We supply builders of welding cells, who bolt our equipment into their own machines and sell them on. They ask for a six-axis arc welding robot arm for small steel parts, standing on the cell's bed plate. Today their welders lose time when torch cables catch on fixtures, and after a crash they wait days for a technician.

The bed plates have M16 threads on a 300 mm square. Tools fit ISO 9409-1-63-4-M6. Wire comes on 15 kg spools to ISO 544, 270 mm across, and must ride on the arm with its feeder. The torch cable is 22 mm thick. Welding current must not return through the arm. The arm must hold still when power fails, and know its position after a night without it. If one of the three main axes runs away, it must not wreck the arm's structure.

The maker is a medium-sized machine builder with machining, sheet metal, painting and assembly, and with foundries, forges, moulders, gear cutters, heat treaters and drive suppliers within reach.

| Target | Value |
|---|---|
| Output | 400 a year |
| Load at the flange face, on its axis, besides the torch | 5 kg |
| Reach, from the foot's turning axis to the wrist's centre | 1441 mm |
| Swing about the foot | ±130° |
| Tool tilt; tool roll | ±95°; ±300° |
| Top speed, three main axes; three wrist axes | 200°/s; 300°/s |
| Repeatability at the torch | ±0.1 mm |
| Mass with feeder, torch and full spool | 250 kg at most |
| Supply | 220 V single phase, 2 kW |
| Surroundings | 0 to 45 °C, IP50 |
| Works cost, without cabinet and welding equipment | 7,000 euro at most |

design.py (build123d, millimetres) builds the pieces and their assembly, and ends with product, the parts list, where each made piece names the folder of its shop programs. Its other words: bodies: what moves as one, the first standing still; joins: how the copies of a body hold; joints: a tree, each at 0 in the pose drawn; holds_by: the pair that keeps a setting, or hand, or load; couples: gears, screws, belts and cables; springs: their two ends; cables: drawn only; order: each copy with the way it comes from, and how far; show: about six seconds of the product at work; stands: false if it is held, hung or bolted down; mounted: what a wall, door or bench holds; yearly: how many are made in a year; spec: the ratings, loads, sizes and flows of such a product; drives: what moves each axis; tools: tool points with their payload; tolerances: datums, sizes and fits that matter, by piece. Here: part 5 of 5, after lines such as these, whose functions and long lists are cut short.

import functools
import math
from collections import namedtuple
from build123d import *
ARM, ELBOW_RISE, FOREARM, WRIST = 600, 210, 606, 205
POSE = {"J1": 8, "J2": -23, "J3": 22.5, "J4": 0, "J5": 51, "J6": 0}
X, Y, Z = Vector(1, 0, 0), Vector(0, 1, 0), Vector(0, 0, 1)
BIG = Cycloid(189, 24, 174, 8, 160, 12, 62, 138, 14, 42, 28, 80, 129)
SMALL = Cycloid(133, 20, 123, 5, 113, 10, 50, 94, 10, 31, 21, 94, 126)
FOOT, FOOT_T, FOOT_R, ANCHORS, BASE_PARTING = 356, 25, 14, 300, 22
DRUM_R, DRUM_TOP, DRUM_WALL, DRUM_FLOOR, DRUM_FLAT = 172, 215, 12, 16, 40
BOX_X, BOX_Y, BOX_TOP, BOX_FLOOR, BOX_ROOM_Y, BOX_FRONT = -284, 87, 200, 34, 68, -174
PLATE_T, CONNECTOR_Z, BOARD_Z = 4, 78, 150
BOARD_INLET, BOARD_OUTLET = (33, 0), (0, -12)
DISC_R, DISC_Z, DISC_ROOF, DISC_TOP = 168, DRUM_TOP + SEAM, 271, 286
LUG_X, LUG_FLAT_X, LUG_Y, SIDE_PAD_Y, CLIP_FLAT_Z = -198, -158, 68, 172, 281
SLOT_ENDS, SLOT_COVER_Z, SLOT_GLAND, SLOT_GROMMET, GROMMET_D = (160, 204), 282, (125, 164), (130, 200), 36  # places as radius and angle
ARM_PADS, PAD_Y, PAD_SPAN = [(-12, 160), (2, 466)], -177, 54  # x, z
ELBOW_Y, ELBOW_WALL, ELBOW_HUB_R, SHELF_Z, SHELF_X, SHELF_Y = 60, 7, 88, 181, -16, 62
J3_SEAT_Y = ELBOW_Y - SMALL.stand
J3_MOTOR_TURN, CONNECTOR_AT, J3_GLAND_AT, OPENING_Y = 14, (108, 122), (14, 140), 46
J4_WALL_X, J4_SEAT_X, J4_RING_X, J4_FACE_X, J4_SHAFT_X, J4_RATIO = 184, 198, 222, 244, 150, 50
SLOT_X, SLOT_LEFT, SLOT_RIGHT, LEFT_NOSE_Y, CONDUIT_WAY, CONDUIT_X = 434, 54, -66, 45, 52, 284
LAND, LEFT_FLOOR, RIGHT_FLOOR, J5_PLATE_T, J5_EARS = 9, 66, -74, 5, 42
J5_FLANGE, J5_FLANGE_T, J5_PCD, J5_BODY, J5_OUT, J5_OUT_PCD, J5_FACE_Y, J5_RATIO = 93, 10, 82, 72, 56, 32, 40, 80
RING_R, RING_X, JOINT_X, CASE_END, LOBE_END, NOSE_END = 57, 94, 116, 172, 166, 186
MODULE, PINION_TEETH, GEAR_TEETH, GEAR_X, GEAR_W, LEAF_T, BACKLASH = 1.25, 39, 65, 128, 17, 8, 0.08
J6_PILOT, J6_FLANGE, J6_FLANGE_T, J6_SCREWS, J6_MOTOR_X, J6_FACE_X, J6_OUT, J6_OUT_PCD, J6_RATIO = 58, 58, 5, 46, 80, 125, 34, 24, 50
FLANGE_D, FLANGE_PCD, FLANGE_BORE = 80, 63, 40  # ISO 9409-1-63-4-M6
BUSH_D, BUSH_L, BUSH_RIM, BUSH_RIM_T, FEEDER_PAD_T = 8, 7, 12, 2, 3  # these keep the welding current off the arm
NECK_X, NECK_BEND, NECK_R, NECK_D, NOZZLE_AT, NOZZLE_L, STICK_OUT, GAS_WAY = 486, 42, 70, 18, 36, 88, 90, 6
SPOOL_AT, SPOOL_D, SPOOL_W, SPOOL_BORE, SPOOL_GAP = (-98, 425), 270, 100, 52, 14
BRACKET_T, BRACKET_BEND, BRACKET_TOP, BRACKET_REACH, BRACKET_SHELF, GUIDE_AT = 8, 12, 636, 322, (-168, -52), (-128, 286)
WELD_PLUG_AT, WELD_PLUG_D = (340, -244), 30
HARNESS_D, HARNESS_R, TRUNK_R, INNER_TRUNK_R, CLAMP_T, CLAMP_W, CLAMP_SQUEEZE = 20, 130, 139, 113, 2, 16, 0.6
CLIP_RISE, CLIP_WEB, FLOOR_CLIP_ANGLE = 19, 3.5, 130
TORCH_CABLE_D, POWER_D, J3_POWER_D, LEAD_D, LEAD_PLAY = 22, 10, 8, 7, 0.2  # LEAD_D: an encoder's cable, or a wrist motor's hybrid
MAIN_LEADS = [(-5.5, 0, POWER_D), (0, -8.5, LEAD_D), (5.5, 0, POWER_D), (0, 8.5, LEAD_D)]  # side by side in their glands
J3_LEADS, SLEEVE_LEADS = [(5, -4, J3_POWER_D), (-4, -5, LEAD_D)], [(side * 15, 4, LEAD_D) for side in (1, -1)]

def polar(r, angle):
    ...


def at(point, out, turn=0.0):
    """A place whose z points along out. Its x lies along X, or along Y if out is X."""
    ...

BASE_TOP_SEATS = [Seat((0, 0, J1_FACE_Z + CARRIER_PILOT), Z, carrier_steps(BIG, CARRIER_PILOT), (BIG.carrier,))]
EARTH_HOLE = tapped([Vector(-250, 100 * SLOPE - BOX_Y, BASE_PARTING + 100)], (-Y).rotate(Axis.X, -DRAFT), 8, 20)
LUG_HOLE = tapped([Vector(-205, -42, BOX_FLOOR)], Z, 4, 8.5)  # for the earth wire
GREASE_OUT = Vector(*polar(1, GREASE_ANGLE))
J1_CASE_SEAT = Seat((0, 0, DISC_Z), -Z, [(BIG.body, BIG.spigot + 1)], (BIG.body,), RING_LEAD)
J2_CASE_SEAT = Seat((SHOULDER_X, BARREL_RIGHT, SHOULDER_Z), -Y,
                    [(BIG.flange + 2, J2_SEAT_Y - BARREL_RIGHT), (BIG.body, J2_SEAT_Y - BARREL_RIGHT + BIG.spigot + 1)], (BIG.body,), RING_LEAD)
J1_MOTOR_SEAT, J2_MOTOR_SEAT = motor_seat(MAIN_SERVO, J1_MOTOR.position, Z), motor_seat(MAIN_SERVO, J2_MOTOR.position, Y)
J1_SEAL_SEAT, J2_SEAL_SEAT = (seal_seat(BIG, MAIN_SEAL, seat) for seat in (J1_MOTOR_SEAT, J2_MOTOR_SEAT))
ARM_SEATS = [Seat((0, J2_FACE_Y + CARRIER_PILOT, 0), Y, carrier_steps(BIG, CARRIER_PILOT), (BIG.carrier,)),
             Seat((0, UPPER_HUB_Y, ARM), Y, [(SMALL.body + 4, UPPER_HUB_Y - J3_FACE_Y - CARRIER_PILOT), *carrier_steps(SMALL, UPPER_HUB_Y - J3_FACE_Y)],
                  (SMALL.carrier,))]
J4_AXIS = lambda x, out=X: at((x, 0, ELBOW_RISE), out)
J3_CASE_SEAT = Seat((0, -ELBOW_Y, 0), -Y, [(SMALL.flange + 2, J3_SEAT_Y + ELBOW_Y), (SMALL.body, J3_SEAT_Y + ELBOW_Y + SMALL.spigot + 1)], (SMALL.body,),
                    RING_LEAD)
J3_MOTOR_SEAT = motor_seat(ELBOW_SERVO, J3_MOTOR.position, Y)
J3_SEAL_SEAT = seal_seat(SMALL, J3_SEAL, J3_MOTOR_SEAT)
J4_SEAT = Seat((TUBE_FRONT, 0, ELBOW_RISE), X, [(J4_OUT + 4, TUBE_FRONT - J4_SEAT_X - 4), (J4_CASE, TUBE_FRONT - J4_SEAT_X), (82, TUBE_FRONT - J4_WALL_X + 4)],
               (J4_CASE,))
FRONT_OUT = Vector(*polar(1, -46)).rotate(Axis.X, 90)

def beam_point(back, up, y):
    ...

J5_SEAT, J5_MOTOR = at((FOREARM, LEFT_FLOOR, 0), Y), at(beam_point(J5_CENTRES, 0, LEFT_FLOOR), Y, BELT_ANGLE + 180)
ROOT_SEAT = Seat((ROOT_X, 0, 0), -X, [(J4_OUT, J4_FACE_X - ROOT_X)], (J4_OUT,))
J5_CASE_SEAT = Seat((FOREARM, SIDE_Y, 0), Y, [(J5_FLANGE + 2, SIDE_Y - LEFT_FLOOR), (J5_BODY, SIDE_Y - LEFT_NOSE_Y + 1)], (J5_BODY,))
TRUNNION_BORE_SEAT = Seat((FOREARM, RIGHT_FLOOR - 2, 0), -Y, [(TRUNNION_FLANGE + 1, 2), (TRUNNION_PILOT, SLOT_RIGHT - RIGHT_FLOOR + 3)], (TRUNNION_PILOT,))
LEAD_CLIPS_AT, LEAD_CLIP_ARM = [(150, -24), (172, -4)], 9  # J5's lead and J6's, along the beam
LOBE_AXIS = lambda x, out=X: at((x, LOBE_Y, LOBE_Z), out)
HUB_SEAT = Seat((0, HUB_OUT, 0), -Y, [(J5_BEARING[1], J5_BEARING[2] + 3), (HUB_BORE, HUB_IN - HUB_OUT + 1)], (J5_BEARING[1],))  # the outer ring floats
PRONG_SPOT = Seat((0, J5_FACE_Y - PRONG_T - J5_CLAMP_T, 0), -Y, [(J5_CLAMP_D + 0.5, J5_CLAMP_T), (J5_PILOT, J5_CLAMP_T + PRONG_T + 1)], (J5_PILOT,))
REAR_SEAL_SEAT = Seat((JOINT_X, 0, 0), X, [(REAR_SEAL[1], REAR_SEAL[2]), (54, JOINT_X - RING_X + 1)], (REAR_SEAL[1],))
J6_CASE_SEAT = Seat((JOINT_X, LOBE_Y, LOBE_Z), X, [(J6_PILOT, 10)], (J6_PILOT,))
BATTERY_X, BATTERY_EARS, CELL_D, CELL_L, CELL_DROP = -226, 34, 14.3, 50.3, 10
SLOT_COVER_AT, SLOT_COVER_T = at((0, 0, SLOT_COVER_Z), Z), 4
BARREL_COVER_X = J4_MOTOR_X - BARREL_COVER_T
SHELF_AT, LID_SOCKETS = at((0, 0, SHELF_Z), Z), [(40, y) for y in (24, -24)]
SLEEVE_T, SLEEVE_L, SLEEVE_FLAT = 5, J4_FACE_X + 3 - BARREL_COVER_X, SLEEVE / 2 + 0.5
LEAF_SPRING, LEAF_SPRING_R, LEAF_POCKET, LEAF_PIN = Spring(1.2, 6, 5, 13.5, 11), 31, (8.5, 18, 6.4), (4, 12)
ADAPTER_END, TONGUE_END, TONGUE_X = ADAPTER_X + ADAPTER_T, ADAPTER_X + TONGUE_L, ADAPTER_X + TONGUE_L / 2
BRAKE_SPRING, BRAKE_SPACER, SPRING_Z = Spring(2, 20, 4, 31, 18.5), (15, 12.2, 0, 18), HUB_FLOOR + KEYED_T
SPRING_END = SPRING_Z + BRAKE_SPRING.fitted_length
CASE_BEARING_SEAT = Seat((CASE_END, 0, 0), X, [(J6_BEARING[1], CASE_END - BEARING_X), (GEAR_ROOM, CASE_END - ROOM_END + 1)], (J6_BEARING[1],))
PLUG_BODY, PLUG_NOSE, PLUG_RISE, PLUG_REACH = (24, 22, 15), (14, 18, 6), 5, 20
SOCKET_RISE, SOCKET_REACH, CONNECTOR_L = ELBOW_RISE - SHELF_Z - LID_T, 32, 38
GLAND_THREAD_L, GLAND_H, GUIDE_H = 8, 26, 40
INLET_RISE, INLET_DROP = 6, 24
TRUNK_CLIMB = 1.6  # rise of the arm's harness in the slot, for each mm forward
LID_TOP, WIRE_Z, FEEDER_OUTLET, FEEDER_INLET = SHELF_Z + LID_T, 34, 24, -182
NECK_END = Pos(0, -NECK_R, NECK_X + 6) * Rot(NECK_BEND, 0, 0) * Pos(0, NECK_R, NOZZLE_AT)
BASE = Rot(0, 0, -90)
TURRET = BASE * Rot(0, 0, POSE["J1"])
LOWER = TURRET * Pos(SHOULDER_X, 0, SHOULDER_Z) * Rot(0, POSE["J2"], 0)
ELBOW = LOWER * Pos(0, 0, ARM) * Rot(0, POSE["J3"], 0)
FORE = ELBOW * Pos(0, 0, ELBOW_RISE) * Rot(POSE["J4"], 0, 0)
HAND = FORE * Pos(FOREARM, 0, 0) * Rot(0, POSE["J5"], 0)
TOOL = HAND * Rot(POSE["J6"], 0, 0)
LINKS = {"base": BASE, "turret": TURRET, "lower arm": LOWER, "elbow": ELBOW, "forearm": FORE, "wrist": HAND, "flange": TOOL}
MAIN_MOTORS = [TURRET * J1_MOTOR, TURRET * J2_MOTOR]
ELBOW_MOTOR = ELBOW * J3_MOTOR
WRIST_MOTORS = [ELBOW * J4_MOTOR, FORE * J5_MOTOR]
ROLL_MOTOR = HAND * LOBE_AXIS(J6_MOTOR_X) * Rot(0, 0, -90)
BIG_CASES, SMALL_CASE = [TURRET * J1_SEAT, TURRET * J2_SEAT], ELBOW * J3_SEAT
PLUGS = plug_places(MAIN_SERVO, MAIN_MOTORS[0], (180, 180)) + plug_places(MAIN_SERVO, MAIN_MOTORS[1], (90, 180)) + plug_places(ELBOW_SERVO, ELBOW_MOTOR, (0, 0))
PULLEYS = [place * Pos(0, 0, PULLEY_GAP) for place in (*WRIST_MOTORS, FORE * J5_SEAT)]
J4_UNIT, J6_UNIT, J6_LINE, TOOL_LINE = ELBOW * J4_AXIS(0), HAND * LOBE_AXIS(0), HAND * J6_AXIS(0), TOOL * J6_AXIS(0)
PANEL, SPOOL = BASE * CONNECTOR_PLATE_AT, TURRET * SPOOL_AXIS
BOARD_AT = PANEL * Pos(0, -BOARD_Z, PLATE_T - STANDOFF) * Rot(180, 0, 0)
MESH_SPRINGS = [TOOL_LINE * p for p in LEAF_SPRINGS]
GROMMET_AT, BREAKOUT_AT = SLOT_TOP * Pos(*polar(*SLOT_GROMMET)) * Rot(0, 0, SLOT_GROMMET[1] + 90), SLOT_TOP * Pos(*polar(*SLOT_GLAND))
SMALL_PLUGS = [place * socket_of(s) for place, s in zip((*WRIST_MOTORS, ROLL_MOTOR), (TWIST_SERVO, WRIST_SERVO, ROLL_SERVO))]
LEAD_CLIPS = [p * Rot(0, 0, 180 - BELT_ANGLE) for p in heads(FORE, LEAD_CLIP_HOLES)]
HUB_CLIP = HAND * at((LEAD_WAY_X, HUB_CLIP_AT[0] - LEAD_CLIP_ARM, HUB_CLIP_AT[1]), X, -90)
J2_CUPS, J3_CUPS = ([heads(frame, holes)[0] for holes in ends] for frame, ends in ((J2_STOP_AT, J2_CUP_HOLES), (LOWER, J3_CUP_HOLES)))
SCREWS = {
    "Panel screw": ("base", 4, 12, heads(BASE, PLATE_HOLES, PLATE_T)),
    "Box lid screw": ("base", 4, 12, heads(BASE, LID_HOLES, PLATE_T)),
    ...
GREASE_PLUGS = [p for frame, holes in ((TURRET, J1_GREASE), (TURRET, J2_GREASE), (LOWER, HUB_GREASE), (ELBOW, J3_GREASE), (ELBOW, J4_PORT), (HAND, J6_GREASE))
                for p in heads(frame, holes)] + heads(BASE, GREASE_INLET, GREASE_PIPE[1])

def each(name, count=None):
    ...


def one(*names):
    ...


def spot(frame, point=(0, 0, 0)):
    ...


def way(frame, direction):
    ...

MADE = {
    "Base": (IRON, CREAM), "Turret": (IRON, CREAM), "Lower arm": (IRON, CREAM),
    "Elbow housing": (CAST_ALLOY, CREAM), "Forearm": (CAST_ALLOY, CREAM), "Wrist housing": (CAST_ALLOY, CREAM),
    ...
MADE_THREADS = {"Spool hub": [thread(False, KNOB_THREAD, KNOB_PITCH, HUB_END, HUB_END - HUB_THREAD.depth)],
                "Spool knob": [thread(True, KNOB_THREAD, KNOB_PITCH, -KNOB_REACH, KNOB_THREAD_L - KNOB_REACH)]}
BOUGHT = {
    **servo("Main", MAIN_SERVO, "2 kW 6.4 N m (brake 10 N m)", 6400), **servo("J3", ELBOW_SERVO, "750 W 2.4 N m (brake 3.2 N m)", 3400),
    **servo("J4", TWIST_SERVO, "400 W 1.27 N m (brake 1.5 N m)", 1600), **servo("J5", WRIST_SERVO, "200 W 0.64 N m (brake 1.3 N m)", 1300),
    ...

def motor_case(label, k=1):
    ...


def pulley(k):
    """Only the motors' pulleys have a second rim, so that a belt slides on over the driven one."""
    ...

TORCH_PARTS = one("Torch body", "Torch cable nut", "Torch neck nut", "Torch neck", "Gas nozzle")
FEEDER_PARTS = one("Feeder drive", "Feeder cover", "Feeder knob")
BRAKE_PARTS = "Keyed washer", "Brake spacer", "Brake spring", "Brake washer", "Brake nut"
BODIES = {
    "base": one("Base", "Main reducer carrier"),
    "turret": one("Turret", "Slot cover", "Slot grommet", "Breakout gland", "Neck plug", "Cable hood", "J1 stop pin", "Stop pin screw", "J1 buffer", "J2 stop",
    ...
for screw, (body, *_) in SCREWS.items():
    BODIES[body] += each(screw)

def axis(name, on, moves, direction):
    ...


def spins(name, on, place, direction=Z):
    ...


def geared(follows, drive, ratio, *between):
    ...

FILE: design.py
def drive(joint, label, k, rated, peak, speed):
    return {"joint": joint, "by": [f"{label} motor stator-{k}", f"{label} motor rotor-{k}"], "rated": rated, "peak": peak, "speed": speed, "brake": True}


def fitted_bores(seat):
    """A point on the axis of each fit of a seat, and its diameter."""
    return [(spot(at(seat.at, seat.out), (0, 0, 2 - depth)), d) for d, depth in seat.steps if d in seat.fits]


def held_to_h7(*seats, in_line=(), face=None):
    """Every bore that locates a reducer, motor, bearing or seal. Those in line are cut in pairs, each pair in one holding. The first of them and its
    face are the datums; the others lie within 0.025 of their axis if they are bored, and within 0.03 if they are too wide for the boring head."""
    features = [{"at": point, "d": d, "size": "H7", "ra": 1.6, **({"position": 0.05 if d <= 100 else 0.06} if seat in in_line[1:] else {})}
                for seat in (*in_line, *seats) for point, d in fitted_bores(seat)]
    if not in_line:
        return {"general": "ISO 2768-mK", "features": features}
    (point, d), = fitted_bores(in_line[0])
    return {"general": "ISO 2768-mK", "datums": [spot(Pos(face)), spot(Pos(point), (d / 2, 0, 0))], "features": features}


# ---------------------------------------------------------------- order of assembly
def put(copies, frame=None, direction=Z, travel=60):
    copies = [copies] if isinstance(copies, str) else copies
    return {"put": copies, **({"from": way(frame, direction), "travel": travel} if frame else {})}


def put_by(copies, frame, *moves):
    return {"put": copies, "path": [[round(Vector(m).length * v, 4) for v in way(frame, m)] for m in moves]}


def drive_in(name, part=slice(None)):
    _, _, length, places = SCREWS[name]
    return put(each(name)[part], places[part][0], Z, length + 10)


def group(name, *steps):
    return {"group": name, "steps": list(steps)}


def main_drive(joint, label, k, seat, motor, plugs):
    """Seal and reducer from one side of the housing; the motor with its input gear from the other."""
    return [put(f"{label} input seal-{k}", motor, Z, 150),
            group(f"{joint} reducer", put([f"{label} reducer case-{k}", f"{label} reducer carrier-{k}"]),
                  {"put": [f"{label} O-ring-{k}"], "in_place": "opened"}),
            put(f"@{joint} reducer", seat, Z, 70), drive_in(f"{joint} case screw"),
            group(f"{joint} motor", put(motor_case(label, k) + [f"{label} motor rotor-{k}"] + plugs), put(f"{label} input gear-{k}", motor),
                  drive_in(f"{joint} gear screw")),
            put(f"@{joint} motor", motor, -Z, 200), drive_in(f"{joint} motor screw")]


def fit_pulley(k):
    place = PULLEYS[k - 1]
    wheel, set_screw, *ring = pulley(k)
    rimmed = [group(f"pulley {k}", put(wheel), put(ring, place, Z, 10))] if ring else []
    return [*rimmed, put(f"@pulley {k}" if ring else wheel, place, Z, 40), put(set_screw, place, X, 20)]


def belt_motor(joint, k):
    return group(f"{joint} motor", put(motor_case(joint) + [f"{joint} motor rotor-1"]), put(f"{joint} motor plate-1", WRIST_MOTORS[k - 1], Z, 40),
                 drive_in(f"{joint} motor screw"), *fit_pulley(k))


def stop_cups(joint, places, first):
    return [step for k, place in enumerate(places)
            for step in (put(f"{joint} stop cup-{k + 1}", place, Z, 20), put(f"{joint} cup screw-{k + 1}", place, Z, 70),
                         put(f"Buffer pad-{first + k}", place, Z, 10))]


def plugs_in(*numbers):
    return [put(f"Grease plug-{k}", GREASE_PLUGS[k - 1], Z, 20) for k in numbers]


WRIST_STEPS = [
    put("Wrist housing-1"), put("Rear seal-1", HAND, X, 20), put(each("Gear case dowel", 2), HAND, X, 20),
    put_by(["J5 clamp plate-1"], HAND, -Y * 24, -Z * 70), put_by(["Hub clip-1"], HAND, Z * 30, -X * 40), drive_in("Hub clip screw"),
    group("J6 drive", put(one("J6 circular spline", "J6 flexspline", "J6 wave generator")), put(motor_case("J6")[:3] + ["J6 motor rotor-1"], HAND, -X, 40),
          drive_in("J6 motor screw"), put("J6 pinion-1", HAND, X, 20), drive_in("Pinion screw")),
    put("@J6 drive", HAND, X, 150), drive_in("J6 case screw"), put("J6 motor plug-1", HAND, -X, 30),
    group("leaf", put("Gear leaf-1"), put(each("Mesh spring", 3), HAND, X, 20)),
    group("J6 gear", put("J6 gear-1"), put(each("Gear pin", 3), HAND, -X, 40), put("@leaf", HAND, -X, 40), put("Circlip-1", HAND, -X, 30),
          put("J6 grommet-1", HAND, -X, 30)),
    put("@J6 gear", HAND, X, 50), put("Gear case-1", HAND, X, 70), drive_in("Gear case screw"),
    put(one("J6 bearing inner ring", "J6 bearing outer ring"), HAND, X, 30),
    group("retainer", put("Bearing retainer-1"), put("Front seal-1", HAND, X, 20)), put("@retainer", HAND, X, 20), drive_in("Retainer screw"),
    put("Tool flange-1", HAND, X, 30), drive_in("Flange screw"), put("Tool dowel-1", HAND, X, 20), *plugs_in(8),
    put("Lobe cap-1", HAND, -X, 30), drive_in("Lobe cap screw")]
FOREARM_STEPS = [
    put("Forearm-1"), put("Conduit grommet-1", FORE, -X, 60), put(one("J4 circular spline", "J4 flexspline", "J4 wave generator"), FORE, -X, 30),
    drive_in("J4 output screw"), group("wrist", *WRIST_STEPS), put("@wrist", FORE, X, 160),
    group("J5 reducer", put(one("J5 circular spline", "J5 flexspline", "J5 wave generator")), *fit_pulley(3)), put("@J5 reducer", FORE, Y, 70),
    drive_in("J5 case screw"), put(each("J5 output screw"), FORE, -Y, 150), put_by(["Hub plug-1"], HAND, Y * 8, -Z * 70),
    group("trunnion", put("Trunnion-1"), put(one("J5 bearing inner ring", "J5 bearing outer ring"), FORE, Y, 20)), put("@trunnion", FORE, -Y, 50),
    drive_in("Trunnion screw"), put("Trunnion grommet-1", FORE, -Y, 40),
    belt_motor("J5", 2), put("@J5 motor", FORE, Y, 150), {"put": ["J5 belt-1"], "in_place": "wound"}, drive_in("J5 plate screw"),
    put("Belt cover-1", FORE, Y, 20), drive_in("Belt cover screw"), put(each("Lead clip", 2), FORE, -Y, 30), drive_in("Lead clip screw"),
    put("Cable cover-1", FORE, -Y, 20), drive_in("Cable cover screw")]
ORDER = [
    put("Base-1"), put("Dust seal-1", BASE, Z, 20), put(each("Zero block dowel", 2), BASE, X, 20), put("Zero block-1", BASE, X, 20),
    drive_in("Zero block screw"), put("Earth terminal-1", BASE, EARTH_HOLE.out, 30),
    put("Earth lug-1", BASE, Z, 180), drive_in("Earth screw"), put(each("Conduit clip", 2), BASE, Z, 210), drive_in("Floor clip screw"),
    put("Grease pipe-1", BASE, GREASE_OUT, 120),
    group("turret", put("Turret-1"), put("Neck plug-1", TURRET, -Y, 20), put(each("Disc plug", 4), TURRET, Z, 20), put("Conduit clip-3", TURRET, Z, 20),
          drive_in("Deck clip screw"), *main_drive("J1", "Main", 1, BIG_CASES[0], MAIN_MOTORS[0], each("Main motor plug", 4)[:2]),
          put("J1 stop pin-1", TURRET, -Z, 50), put("Stop pin screw-1", TURRET, X, 20), put("J1 buffer-1", TURRET, -Z, 60),
          group("slot cover", put("Slot cover-1"), put(one("Slot grommet", "Breakout gland"), TURRET, Z, 20)), put("@slot cover", TURRET, Z, 20),
          drive_in("Slot cover screw")),
    put("Carrier O-ring-1", BASE, Z, 20), put("@turret", BASE, Z, 90), put(each("J1 carrier screw"), BASE, -Z, 190),
    put(each("Anchor washer", 4), BASE, Z, 220), put(each("Anchor bolt", 4), BASE, Z, 240),
    *main_drive("J2", "Main", 2, BIG_CASES[1], MAIN_MOTORS[1], each("Main motor plug", 4)[2:]), put("J2 stop dowel-1", TURRET, -Y, 30),
    group("J2 stop", put("J2 stop-1"), *stop_cups("J2", J2_CUPS, 1)), put("@J2 stop", TURRET, -Y, 50), drive_in("J2 stop screw"),
    group("lower arm", put("Lower arm-1"), put(each("Carrier O-ring", 3)[1:], LOWER, Y, 40), *stop_cups("J3", J3_CUPS, 3)),
    put("@lower arm", TURRET, -Y, 60), drive_in("J2 carrier screw"),
    group("elbow", put("Elbow housing-1"), *main_drive("J3", "J3", 1, SMALL_CASE, ELBOW_MOTOR, each("J3 motor plug", 2)),
          put("J3 stop dowel-1", ELBOW, -Y, 20), put("J3 stop-1", ELBOW, -Y, 20), drive_in("J3 stop screw"),
          put("Elbow connector-1", ELBOW, -Y, 20), put("J3 cable gland-1", ELBOW, Y, 20), put("Port plug-1", ELBOW, FRONT_OUT, 20)),
    put("@elbow", ELBOW, Y, 60), drive_in("J3 carrier screw"), *plugs_in(1, 2, 3, 4, 5, 6, 7, 9),
    group("forearm", *FOREARM_STEPS), put("@forearm", ELBOW, X, 110), put(each("J4 case screw"), ELBOW, -X, 100),
    put(each("Driver hole plug", 4), ELBOW, -X, 20), belt_motor("J4", 1), put_by(["@J4 motor"], ELBOW, -X * 1.5, Z * 100, -X * 60),
    put(each("Barrel dowel", 2), ELBOW, -X, 30), put_by(["J4 pulley-1"], ELBOW, -X * 50, Z * 60), drive_in("J4 pulley screw"),
    {"put": ["J4 belt-1"], "in_place": "wound"}, put("Barrel cover-1", ELBOW, -X, 20), drive_in("J4 plate screw"), put("Cable sleeve-1", ELBOW, -X, 150),
    put(each("Small limiter", 3), ELBOW, -X, 20), drive_in("Sleeve screw"), put("Sleeve grommet-1", ELBOW, -X, 20),
    group("feeder", put("Feeder plate-1"), put(each("Wrist connector", 2), ELBOW, Z, 20), put("Feeder pad-1", ELBOW, Z, 20),
          put(FEEDER_PARTS[:2], ELBOW, Z, 30), put(each("Insulating bush", 4), ELBOW, -Z, 20), drive_in("Feeder screw, thread lock"),
          drive_in("Feeder cover screw"), put("Feeder knob-1", ELBOW, Z, 20)),
    put_by(["@feeder"], ELBOW, -X * 16, Z * 120), drive_in("Shelf screw, thread lock"),
    put("Cable hood-1", TURRET, -X, 80), drive_in("Hood screw", slice(0, 2)), drive_in("Hood screw", slice(2, 4)), put(each("Harness clamp", 2), LOWER, -Y, 30),
    drive_in("Harness clamp screw"),
    group("panel", put("Connector plate-1"), put(each("Standoff", 4), PANEL, Z, 15), put("Base connector-1", PANEL, Z, 30), drive_in("Connector screw"),
          put("Battery board-1", BOARD_AT, Z, 20), drive_in("Board screw")),
    put("@panel", PANEL, Z, 30), drive_in("Panel screw"),
    group("box lid", put("Box lid-1"), put("Battery holder-1", BASE, -Z, 20), drive_in("Battery screw"), put("Encoder battery-1", BASE, -Z, 20)),
    put_by(["@box lid"], BASE, Z * 18, -X * 120), drive_in("Box lid screw"),
    group("spool holder", put("Spool bracket-1"), put("Wire inlet-1", TURRET, Z, 30), put("Wire guide-1", TURRET, Z, 20), put("Spool guard-1", SPOOL, Z, 160),
          put("Spool spindle-1", SPOOL, Z, 160), drive_in("Spindle screw"), put("Brake felt-1", SPOOL, Z, 130),
          group("spool hub", put("Spool hub-1"), put("Drive pin-1", SPOOL, Z, 20)), put("@spool hub", SPOOL, Z, 130),
          *(put(copy, SPOOL, Z, 50) for copy in one(*BRAKE_PARTS))),
    put("@spool holder", SPOOL, Z, 40), drive_in("Bracket screw, thread lock"), put(one("Spool", "Wire coil"), SPOOL, Z, 150),
    put("Spool knob-1", SPOOL, Z, 40), put("Insulating cup-1", TOOL, X, 30),
    group("adapter", put("Torch adapter-1"), put(each("Holder dowel", 2), TOOL, -Z, 20)), put("@adapter", TOOL, X, 20),
    put(each("Insulating bush", 8)[4:], TOOL, X, 50), drive_in("Adapter screw"),
    group("holder", put("Torch holder-1"), put("Torch dowel-1", TOOL, Z, 40)), put("@holder", TOOL, -Z, 20), drive_in("Holder screw"),
    put(TORCH_PARTS, TOOL, Z, 60), put("Torch clamp-1", TOOL, Z, 40), drive_in("Torch clamp screw"), put("Sensor arm-1", TOOL, Y, 20),
    drive_in("Sensor arm screw"),
    put("Welding plug-1", BASE, Z, 40)]

# ---------------------------------------------------------------- cables
def route(link, *stations):
    return [[link, spot(LINKS[link], point), way(LINKS[link], direction)] for point, direction in stations]


def round_drum(r, angle, z, sense, rise=0.0):
    """A station on a circle about J1: sense 1 runs anticlockwise."""
    return (*polar(r, angle), z), (*polar(sense, angle + 90), rise)


def rolling_loop(r):
    """From its clip round the left of the drum, and back one storey higher. The bend rolls half as far as J1 turns; it is listed with the base"""
    low, high = LOOP_Z
    bend = LOOP_ANGLE - math.degrees((high - low) / 2 / r)
    return (route("base", *(round_drum(r, a, low, -1) for a in (FLOOR_CLIP_ANGLE, 90, 50, LOOP_ANGLE)), round_drum(r, bend, (low + high) / 2, 0, 1),
                  round_drum(r, LOOP_ANGLE, high, 1))
            + route("turret", *(round_drum(r, a - POSE["J1"], high, 1) for a in (60, 100))))


def plug_end(link, k):
    return [[link, spot(PLUGS[k], (40, 0, 18)), way(PLUGS[k], -X)]]


def small_plug_end(link, k):
    return [[link, spot(SMALL_PLUGS[k], (PLUG_REACH, 0, PLUG_RISE)), way(SMALL_PLUGS[k], -X)]]


def through_clip(link, place, sense):
    return [[link, spot(place, (x * sense, LEAD_CLIP_ARM, LEAD_D / 2 + 1)), way(place, X * sense)] for x in (-5, 5)]


def crest(start, end):
    """The station halfway round the arc between two others, where they turn by more than 50 degrees."""
    (p, u), (q, v) = (map(Vector, station[1:]) for station in (start, end))
    turn = u.get_angle(v)
    handle = (q - p).length / math.cos(math.radians(turn / 4)) ** 2
    return [[start[0], spot(Pos((p + q) / 2 + (u - v) * handle / 8)), way(Pos(), (q - p) * 6 - (u + v) * handle)]] if turn > 50 and start[0] == end[0] else []


def cable(d, *stretches, finish="black rubber"):
    stations = [station for stretch in stretches for station in stretch]
    return {"d": d, "finish": finish, "through": stations[:1] + [station for pair in zip(stations, stations[1:]) for station in (*crest(*pair), pair[1])]}


def main_motor_lead(k, *stations):
    """Power and brake, or encoder, of J1 or J2, from the breakout."""
    u, v, d = MAIN_LEADS[k]
    start = [["turret", spot(BREAKOUT_AT, (u, v, z)), way(BREAKOUT_AT, Z)] for z in (GLAND_H / 2, GLAND_H)]
    return cable(d, start, route("turret", *stations), plug_end("turret", k))


def from_connector(x, z):
    return (CONNECTOR_AT[0] + x, 6 - ELBOW_Y, CONNECTOR_AT[1] + z), (-1, 0.9, 0)


def under_socket(k, direction):
    return (*LID_SOCKETS[k], SHELF_Z - 3), direction


def j3_lead(k, y):
    """Over J4's encoder, out through the gland, and down to the motor."""
    u, v, d = J3_LEADS[k]
    x, z = J3_GLAND_AT[0] + u, J3_GLAND_AT[1] - v
    return cable(d, route("elbow", from_connector(-1 - 3 * k, 7 - 7 * k), ((52 - 10 * k, -41, 146 - 10 * k), (-1, 0, 0.25 + 0.2 * k)), ((x, 0, 157), Y),
                          *(((x, ELBOW_Y + out, z), Y) for out in (-GLAND_THREAD_L, GLAND_H)), ((-30, y, 126), (-1, 0.5, -0.5)),
                          ((-84, y + 14, 72), (-0.1, 0, -1))), plug_end("elbow", 4 + k))


def through_sleeve(k):
    """From a connector on the feeder plate, along J4 beside the torch cable."""
    (x, y), (u, v, _) = LID_SOCKETS[k], SLEEVE_LEADS[k]
    return (route("elbow", ((x + SOCKET_REACH, y, ELBOW_RISE), X), ((BARREL_COVER_X - SLEEVE_T, u, ELBOW_RISE + v), X))
            + route("forearm", ((J4_FACE_X + 4, u, v), X)))


SOCKET_X, BOARD_PLUG_X, LOOP_Z, LOOP_ANGLE = BOX_X + 11, BOX_X + 14.5, (DRUM_FLOOR + CLIP_RISE, 174), 20
CLAMPS = [((x, PAD_Y - (HARNESS_D - CLAMP_SQUEEZE) / 2, z), Z) for x, z in ARM_PADS]
ALONG_BEAM, UP_BEAM = (beam_point(*step, 0) - beam_point(0, 0, 0) for step in ((-1, 0), (0, 1)))
FEED_Z, BATTERY_LOOP_Z = LID_TOP + FEEDER_PAD_T + WIRE_Z, 112

# Supply, all from the cabinet (220 V single phase, 10.8 A, with its breaker), through the base connector:
#   310 V DC link, six servo stages: J1 and J2 12 A (28 A peak), J3 4.2 A (11 A), J4 2.8 A (8 A), J5 1.6 A (5 A), J6 1.1 A (3.3 A);
#     cores of 1.5 (J1, J2), 0.75 (J3) and 0.35 mm2, each motor with its earth core.
#   24 V 5 A: one brake output a motor (0.8 A on J1 and J2, 0.5 A on J3, 0.3 A on the wrist), in the motor's power cable.
#   5 V 1.5 A: one encoder input a motor, on shielded pairs. J4, J5 and J6 have power, brake and encoder in one hybrid cable each.
#   3.6 V 1 mA: the battery in the base's box keeps the six encoders' counts, through the battery board and the encoder pairs.
#   Welding power source: 350 A, gas, 24 V 3.3 A for the feeder and the shock sensor's contact, in the welding hose; on through the torch cable.
#     Wire, feeder and torch holder are insulated from the arm, so that none of this current returns through it.
#   The stop buttons on cabinet and pendant, and the shock sensor, open two contactors: the DC link is cut and the brakes fall in.
#   There is no fan in the arm.
CABLES = [
    # Each harness is one sheathed robot cable, its cores laid up without sheaths of their own: they fill 111 of its 227 mm2 at most.
    # J3 to J6, as far as the elbow's connector
    cable(HARNESS_D, route("base", ((SOCKET_X, 18, CONNECTOR_Z), X), ((-182, 27, 60), (1, 0.55, -0.3))), rolling_loop(TRUNK_R),
          route("turret", round_drum(TRUNK_R, 140, LOOP_Z[1] + 2, 1, 0.1), round_drum(TRUNK_R - 4, 182, 218, 1, 1.3),
                round_drum(*SLOT_GROMMET, SLOT_COVER_Z + SLOT_COVER_T / 2, 1, TRUNK_CLIMB), round_drum(HARNESS_R + 4, 230, 322, 1, -0.1),
                round_drum(TRUNK_R, 270, CLIP_FLAT_Z + CLIP_RISE, 1),
                ((150, -96, 298), (1, 0.1, 0)), ((230, -170, 302), (0, -1, 0.1)), ((160, -244, 330), (-1, -0.1, 0.6)), ((112, -226, 440), (0.1, 0.3, 1))),
          route("lower arm", *CLAMPS, ((0, -222, 610), (0.2, -0.3, 1))),
          route("elbow", ((40, -218, 100), (0.9, 0.5, 0.6)), ((CONNECTOR_AT[0], -ELBOW_Y - CONNECTOR_L, CONNECTOR_AT[1]), Y))),
    # J1 and J2, as far as the breakout gland, which anchors it on the turret
    cable(HARNESS_D, route("base", ((SOCKET_X, -10, CONNECTOR_Z), X), ((-178, 4, 60), (1, 0.45, -0.3))), rolling_loop(INNER_TRUNK_R),
          route("turret", round_drum(INNER_TRUNK_R + 3, 128, LOOP_Z[1] + 5, 1, 0.3), round_drum(*SLOT_GLAND, SLOT_COVER_Z - 24, 0, 1),
                round_drum(*SLOT_GLAND, SLOT_COVER_Z + SLOT_COVER_T + GLAND_H / 2, 0, 1))),
    main_motor_lead(0, ((-112, 44, 352), (0.4, 0.5, 1))), main_motor_lead(1, ((-108, 36, 424), (0.3, 0.4, 1))),
    main_motor_lead(2, ((-76, 76, 346), (1, 1, -0.1)), ((60, 104, 312), X), ((160, 92, 366), (1, 0, 0.6))),
    main_motor_lead(3, ((-96, 86, 338), (0.8, 1, -0.3)), ((50, 122, 304), (1, 0.2, 0)), ((104, 196, 356), (0.2, 1, 0.6))),
    # J3: power and brake, encoder
    j3_lead(0, 126), j3_lead(1, 180),
    # J4: its service loop hangs under the motor, whose plug goes on and off while the motor is out of the housing
    cable(LEAD_D, route("elbow", from_connector(-3, -7), ((86, -42, 72), (0.3, -0.2, -0.7)), ((91, -10, 40), (-0.4, 0.9, 0.2)),
                        ((72, 3, 66), (-0.3, -0.3, 0.7)), ((62, -31, 95), (-0.6, -0.9, 1))), small_plug_end("elbow", 0)),
    # J5 and J6 as far as the feeder plate: their service loops lie over J4's motor, so that the plate lifts off with its sockets wired
    cable(LEAD_D, route("elbow", from_connector(6, 8), ((101, -36, 140), (-0.7, 0.4, 0.6)), ((107, 15, 165), (0.3, 0.7, -0.2)),
                        ((103, 43, 127), (-0.5, 0, -0.8)), ((41, 42, 146), (-0.1, -0.2, 0.7)), under_socket(0, (-0.6, -0.6, 1)))),
    cable(LEAD_D, route("elbow", from_connector(6, 0), ((94, -36, 136), (-0.8, 0.1, 0.7)), ((98, 11, 174), (0.2, 0.6, -0.2)),
                        ((42, 30, 152), (-0.8, -1, 0.5)), under_socket(1, (0, -0.8, 1)))),
    # J5's lead loops through the hump and the beam's pocket, so that 680 mm between sleeve grommet and clip share J4's twist: 180 degrees a metre.
    # The slack behind the clip lets the motor out of its window.
    cable(LEAD_D, through_sleeve(0),
          route("forearm", ((282, 30, 28), (0.5, 0.55, 0.85)), ((312, 43, 64), (1, 0, 0.7)), ((340, 12, 86), (0, -1, 0.3)), ((342, -38, 96), (0.25, -1, 0.1)),
                ((384, -70, 92), (1, -0.2, -0.4)), (beam_point(182, 9.5, -84), ALONG_BEAM - Y * 0.1), (beam_point(84, 15.5, -81), ALONG_BEAM),
                (beam_point(62, -6.5, -81), -UP_BEAM), (beam_point(84, -28.5, -81), -ALONG_BEAM)),
          through_clip("forearm", LEAD_CLIPS[0], 1),
          route("forearm", ((416, -80, 34), (-1, 0.15, 0.1)), ((356, -58, 30), (-1, 0.45, 0.1)), ((326, -43, 53), (0.05, 0.25, 1))),
          small_plug_end("forearm", 1)),
    # J6's sheath ends in the sleeve grommet. From there on its lead is loose cores in a braided sleeve, which share J4's twist as far as the
    # forearm's clip, and J5's over the 240 mm between its two clips
    cable(LEAD_D, through_sleeve(1), route("forearm", ((290, -36, 36), (1, -0.5, 0.7)), ((336, -68, 58), (1, -0.4, 0.2)), ((392, -79, 60), (1, -0.05, -0.2))),
          through_clip("forearm", LEAD_CLIPS[1], -1),
          route("forearm", (beam_point(92, -6, -94), ALONG_BEAM - Y * 0.15), (beam_point(23, 0, -97), ALONG_BEAM), ((FOREARM, -74, 0), Y)),
          route("wrist", ((-5, -53.5, -3), (-0.55, 0.83, 0))), through_clip("wrist", HUB_CLIP, -1), small_plug_end("wrist", 2)),
    # the connector's earth contact to the base
    cable(3.5, route("base", ((SOCKET_X, -42, CONNECTOR_Z - 12), X), ((-250, -42, 52), (0.6, 0, -1)), (LUG_HOLE.points[0] + (-16, 0, 2.6), X)),
          finish="green plastic"),
    # battery to board, and the board's six pairs to the connector. The battery's leads hang in a loop, so that the lid comes off with the cell
    # still plugged in
    *(cable(1.5, route("base", ((BATTERY_X, side * (CELL_L / 2 + 0.8), BOX_TOP - CELL_DROP - 4), -Z),
                       ((BATTERY_X + 20, 38 + side * 6, BATTERY_LOOP_Z), -Z), ((BATTERY_X - 20, 38 + side * 6, BATTERY_LOOP_Z), Z),
                       ((BOARD_PLUG_X, BOARD_INLET[0], BOARD_Z + BOARD_INLET[1] + side * 1.25), -X)), finish=finish)
      for side, finish in ((1, "red plastic"), (-1, "black plastic"))),
    cable(5, route("base", ((BOARD_PLUG_X, BOARD_OUTLET[0], BOARD_Z + BOARD_OUTLET[1]), X), ((-244, -14, 112), -Z), ((SOCKET_X, -30, CONNECTOR_Z + 8), -X))),
    # torch cable: wire liner, current and gas. It is longer than its way through the straight wrist, and bows in the fork;
    # it ends in a swivel in the torch body
    cable(TORCH_CABLE_D, route("elbow", ((FEEDER_OUTLET, 0, FEED_Z), X), ((BARREL_COVER_X - SLEEVE_T, 0, ELBOW_RISE), X)),
          route("forearm", ((J4_FACE_X, 0, 0), X), ((CONDUIT_X, 0, 0), X), ((SLOT_X, 0, 9), (1, 0, 0.14)), ((540, 0, 25), X)),
          route("wrist", ((RING_X + 10, 0, 0), X)), route("flange", ((ADAPTER_END + 2, 0, 0), X))),
    # the wire from the spool, and its liner up to the feeder
    cable(1.2, route("turret", ((SPOOL_AT[0] - 80, 240, SPOOL_AT[1] + 80), (0.4, 0.4, 1)), ((*GUIDE_AT, BRACKET_TOP - INLET_DROP), Z),
                     ((*GUIDE_AT, BRACKET_TOP + INLET_RISE + GUIDE_H), Z)), finish="copper"),
    cable(8, route("turret", ((*GUIDE_AT, BRACKET_TOP + INLET_RISE + GUIDE_H), Z), ((-180, 390, 860), (-0.5, 0.7, 0.5)), ((-420, 510, 790), (-1, 0, -0.6)),
                   ((-580, 320, 690), (-0.2, -1, -0.15)), ((-550, 80, 820), (0.2, -0.4, 1))),
          route("elbow", ((-300, 20, 90), (0.15, -0.15, 1)), ((FEEDER_INLET, 0, FEED_Z), X))),
    # the welding hose runs beside the harness; its ties, and the metres on the floor that follow J1, are left out,
    cable(16, route("base", ((*WELD_PLUG_AT, WELD_PLUG_D / 2), -X)), route("turret", ((170, -276, 150), (-0.2, 0, 1)), ((150, -268, 330), (0.1, 0.2, 1))),
          route("lower arm", *((Vector(p) - Y * 22, d) for p, d in CLAMPS), ((-70, -270, 640), (-0.5, -0.3, 1))),
          # it enters beside the feeder's outlet, which stays behind the lower arm when J3 folds back
          route("elbow", ((-110, -200, 215), (0.6, 0.7, 0.3)), ((-18, -34, FEED_Z), Y))),
]

PIPE_SEAM = [(-22, 12, 17, 15, 15, 160), (-28, 18, 14, 15, 13, 123), (-31, 27, 6, 14, 12, 90), (-30, 37, -5, 14, 13, 61), (-27, 45, -16, 14, 15, 35),
             (-22, 50, -24, 15, 18, 10),
             (-17, 51, -27, 15, 19, -14), (-12, 47, -24, 15, 18, -39), (-8, 39, -15, 15, 16, -66), (-6, 29, -4, 15, 15, -94), (-8, 19, 7, 15, 14, -126),
             (-13, 12, 14, 15, 15, -162), (-22, 12, 17, 15, 15, -200)]


def move(angles, seconds):
    return {"move": dict(zip(POSE, angles)), "seconds": seconds}


DOWELS = [("Zero block dowel", 2, "Base-1"), ("J2 stop dowel", 1, "Turret-1"), ("J3 stop dowel", 1, "Elbow housing-1"), ("Barrel dowel", 2, "Elbow housing-1"),
          ("Gear case dowel", 2, "Wrist housing-1"), ("Holder dowel", 2, "Torch adapter-1"), ("Torch dowel", 1, "Torch holder-1"),
          ("Drive pin", 1, "Spool hub-1"), ("Gear pin", 3, "J6 gear-1")]

product = {
    "name": "Six-axis arc welding robot arm",
    "yearly": 400,
    "pieces": {**{name: {"folder": name.lower().replace(" ", "_"), "material": material, "finish": finish,
                         **({"threads": MADE_THREADS[name]} if name in MADE_THREADS else {})} for name, (material, finish) in MADE.items()},
               **BOUGHT},
    "bodies": BODIES,
    # seals, dowels and standoffs are drawn at their nominal size, without the oversize that presses them in
    "joins": [*([copy, "Turret-1", "press"] for copy in each("Main input seal", 2)), ["J3 input seal-1", "Elbow housing-1", "press"],
              *([pad, cup, "press"] for pad, cup in zip(each("Buffer pad", 4), each("J2 stop cup", 2) + each("J3 stop cup", 2))),
              ["Circlip-1", "J6 gear-1", "snap"], ["J6 grommet-1", "J6 gear-1", "press"],
              ["Rear seal-1", "Wrist housing-1", "press"], ["Front seal-1", "Bearing retainer-1", "press"], ["Dust seal-1", "Base-1", "press"],
              ["Hub plug-1", "Wrist housing-1", "press"],
              *([f"Pulley ring-{k}", f"Motor pulley-{k}", "press"] for k in (1, 2)), *([copy, "Connector plate-1", "press"] for copy in each("Standoff", 4)),
              ["J5 bearing inner ring-1", "Trunnion-1", "press"], ["J6 bearing inner ring-1", "J6 gear-1", "press"],
              ["Slot grommet-1", "Slot cover-1", "press"], ["Trunnion grommet-1", "Trunnion-1", "press"], ["Neck plug-1", "Turret-1", "press"],
              ["Sleeve grommet-1", "Cable sleeve-1", "press"], ["Conduit grommet-1", "Forearm-1", "press"], ["J1 buffer-1", "J1 stop pin-1", "press"],
              *([copy, piece, "press"] for name, count, piece in DOWELS for copy in each(name, count)),
              ["Tool dowel-1", "Tool flange-1", "glue"],  # retaining compound: a press fit would crack the ceramic
              ["Torch clamp-1", "Torch body-1", "clamp"], ["Battery holder-1", "Encoder battery-1", "clamp"]],
    # J1 to J3 meet their buffers 1.5 to 2 degrees past these ranges; J4 to J6 have the controller's limits only
    "joints": [axis("J1", "base", "turret", Z), axis("J2", "turret", "lower arm", Y), axis("J3", "lower arm", "elbow", Y),
               axis("J4", "elbow", "forearm", X), axis("J5", "forearm", "wrist", Y), axis("J6", "wrist", "flange", X),
               spins("J1 rotor", "turret", MAIN_MOTORS[0], -Z), spins("J2 rotor", "turret", MAIN_MOTORS[1], -Z), spins("J3 rotor", "elbow", ELBOW_MOTOR, -Z),
               spins("J4 input", "elbow", ELBOW * J4_AXIS(J4_SEAT_X)), spins("J4 rotor", "elbow", WRIST_MOTORS[0]),
               spins("J5 input", "forearm", FORE * J5_SEAT), spins("J5 rotor", "forearm", WRIST_MOTORS[1]),
               spins("J6 pinion", "wrist", HAND * LOBE_AXIS(JOINT_X)), spins("J6 rotor", "wrist", ROLL_MOTOR),
               {**spins("spool", "turret", SPOOL * Pos(0, 0, SPOOL_GAP + SPOOL_W / 2)), "holds_by": ["Brake felt-1", "Spool hub-1"]}],
    "springs": [{"copy": "Brake spring-1", "from": ["turret", spot(SPOOL, (0, 0, SPRING_Z))], "to": ["turret", spot(SPOOL, (0, 0, SPRING_END))]},
                *({"copy": copy, "from": ["flange", spot(place)], "to": ["flange", spot(place, (0, 0, LEAF_SPRING.fitted_length))]}
                  for copy, place in zip(each("Mesh spring", 3), MESH_SPRINGS))],
    "couples": [geared("J1 rotor", "J1", -BIG.ratio, "Main input gear-1", "Main reducer carrier-1"),
                geared("J2 rotor", "J2", BIG.ratio, "Main input gear-2", "Main reducer carrier-2"),
                geared("J3 rotor", "J3", -SMALL.ratio, "J3 input gear-1", "J3 reducer carrier-1"),
                geared("J4 input", "J4", -J4_RATIO, "J4 wave generator-1", "J4 flexspline-1"),
                {"follows": "J4 rotor", "drive": "J4 input", "between": ["Motor pulley-1", "J4 pulley-1"], "belt": "J4 belt-1"},
                geared("J5 input", "J5", -J5_RATIO, "J5 wave generator-1", "J5 flexspline-1"),
                {"follows": "J5 rotor", "drive": "J5 input", "between": ["Motor pulley-2", "Motor pulley-3"], "belt": "J5 belt-1"},
                {"follows": "J6 pinion", "drive": "J6", "ratio": -GEAR_TEETH / PINION_TEETH, "between": ["J6 pinion-1", "J6 gear-1"]},
                geared("J6 rotor", "J6 pinion", -J6_RATIO, "J6 wave generator-1", "J6 flexspline-1")],
    # J1 to J3 have their motors' torque through the reducers at 80 %: 6.4 x 129 x 0.8 and 2.4 x 126 x 0.8; the servo stages limit the peaks.
    # At full stretch, with 5 kg on top of the torch, J2 and J3 hold 533 and 180 N m. J4 has 1.27 x 1.6 N m at its reducer, which takes 0.85
    "drives": [drive("J1", "Main", 1, 660, 1500, 222), drive("J2", "Main", 2, 660, 1500, 222), drive("J3", "J3", 1, 240, 612, 222),
               drive("J4", "J4", 1, 45, 110, 337.5), drive("J5", "J5", 1, 36, 74, 337.5), drive("J6", "J6", 1, 15, 28, 337.5)],
    "tools": [{"on": "Tool flange-1", "at": spot(TOOL, (WRIST, 0, 0)), "payload_kg": 5}],

    "tolerances": {"Base": held_to_h7(*BASE_TOP_SEATS), "Lower arm": held_to_h7(*ARM_SEATS), "Gear case": held_to_h7(CASE_BEARING_SEAT),
                   "Turret": held_to_h7(J1_SEAL_SEAT, J2_SEAL_SEAT, in_line=(J1_CASE_SEAT, J1_MOTOR_SEAT, J2_CASE_SEAT, J2_MOTOR_SEAT),
                                        face=(BIG.flange / 2, 0, DISC_Z)),
                   "Elbow housing": held_to_h7(J3_SEAL_SEAT, J4_SEAT, in_line=(J3_CASE_SEAT, J3_MOTOR_SEAT), face=(SMALL.flange / 2 - 1, J3_SEAT_Y, 0)),
                   "Forearm": held_to_h7(ROOT_SEAT, in_line=(J5_CASE_SEAT, TRUNNION_BORE_SEAT), face=(FOREARM + J5_PCD / 2, LEFT_FLOOR, 0)),
                   "Wrist housing": held_to_h7(REAR_SEAL_SEAT, J6_CASE_SEAT, in_line=(PRONG_SPOT, HUB_SEAT), face=(J5_OUT / 2 - 3, J5_FACE_Y, 0))},
    "cables": CABLES,
    "order": ORDER,
    "show": [move(PIPE_SEAM[0], 1.3), *({**move(angles, 0.3), "steady": True} for angles in PIPE_SEAM[1:]), move([0] * 6, 1.4)],
    "stands": False,
    "mounted": ["Base-1", *each("Anchor bolt", 4)],
    "spec": {"grams": 224000, "volts": 220, "watts": 2000, "ip": 50, "celsius": [0, 45],
             "mates": [["Tool flange-1", f"PCD {FLANGE_PCD}"], ["Base-1", f"holes {ANCHORS}"]],
             "flows": [{"of": "argon", "bar": 0.2, "in": spot(TOOL, (ADAPTER_END + 5, 0, 0)), "out": spot(TOOL_LINE * NECK_END, (5.2, 0, NOZZLE_L - 12)),
                        "bore": 2}]},
}
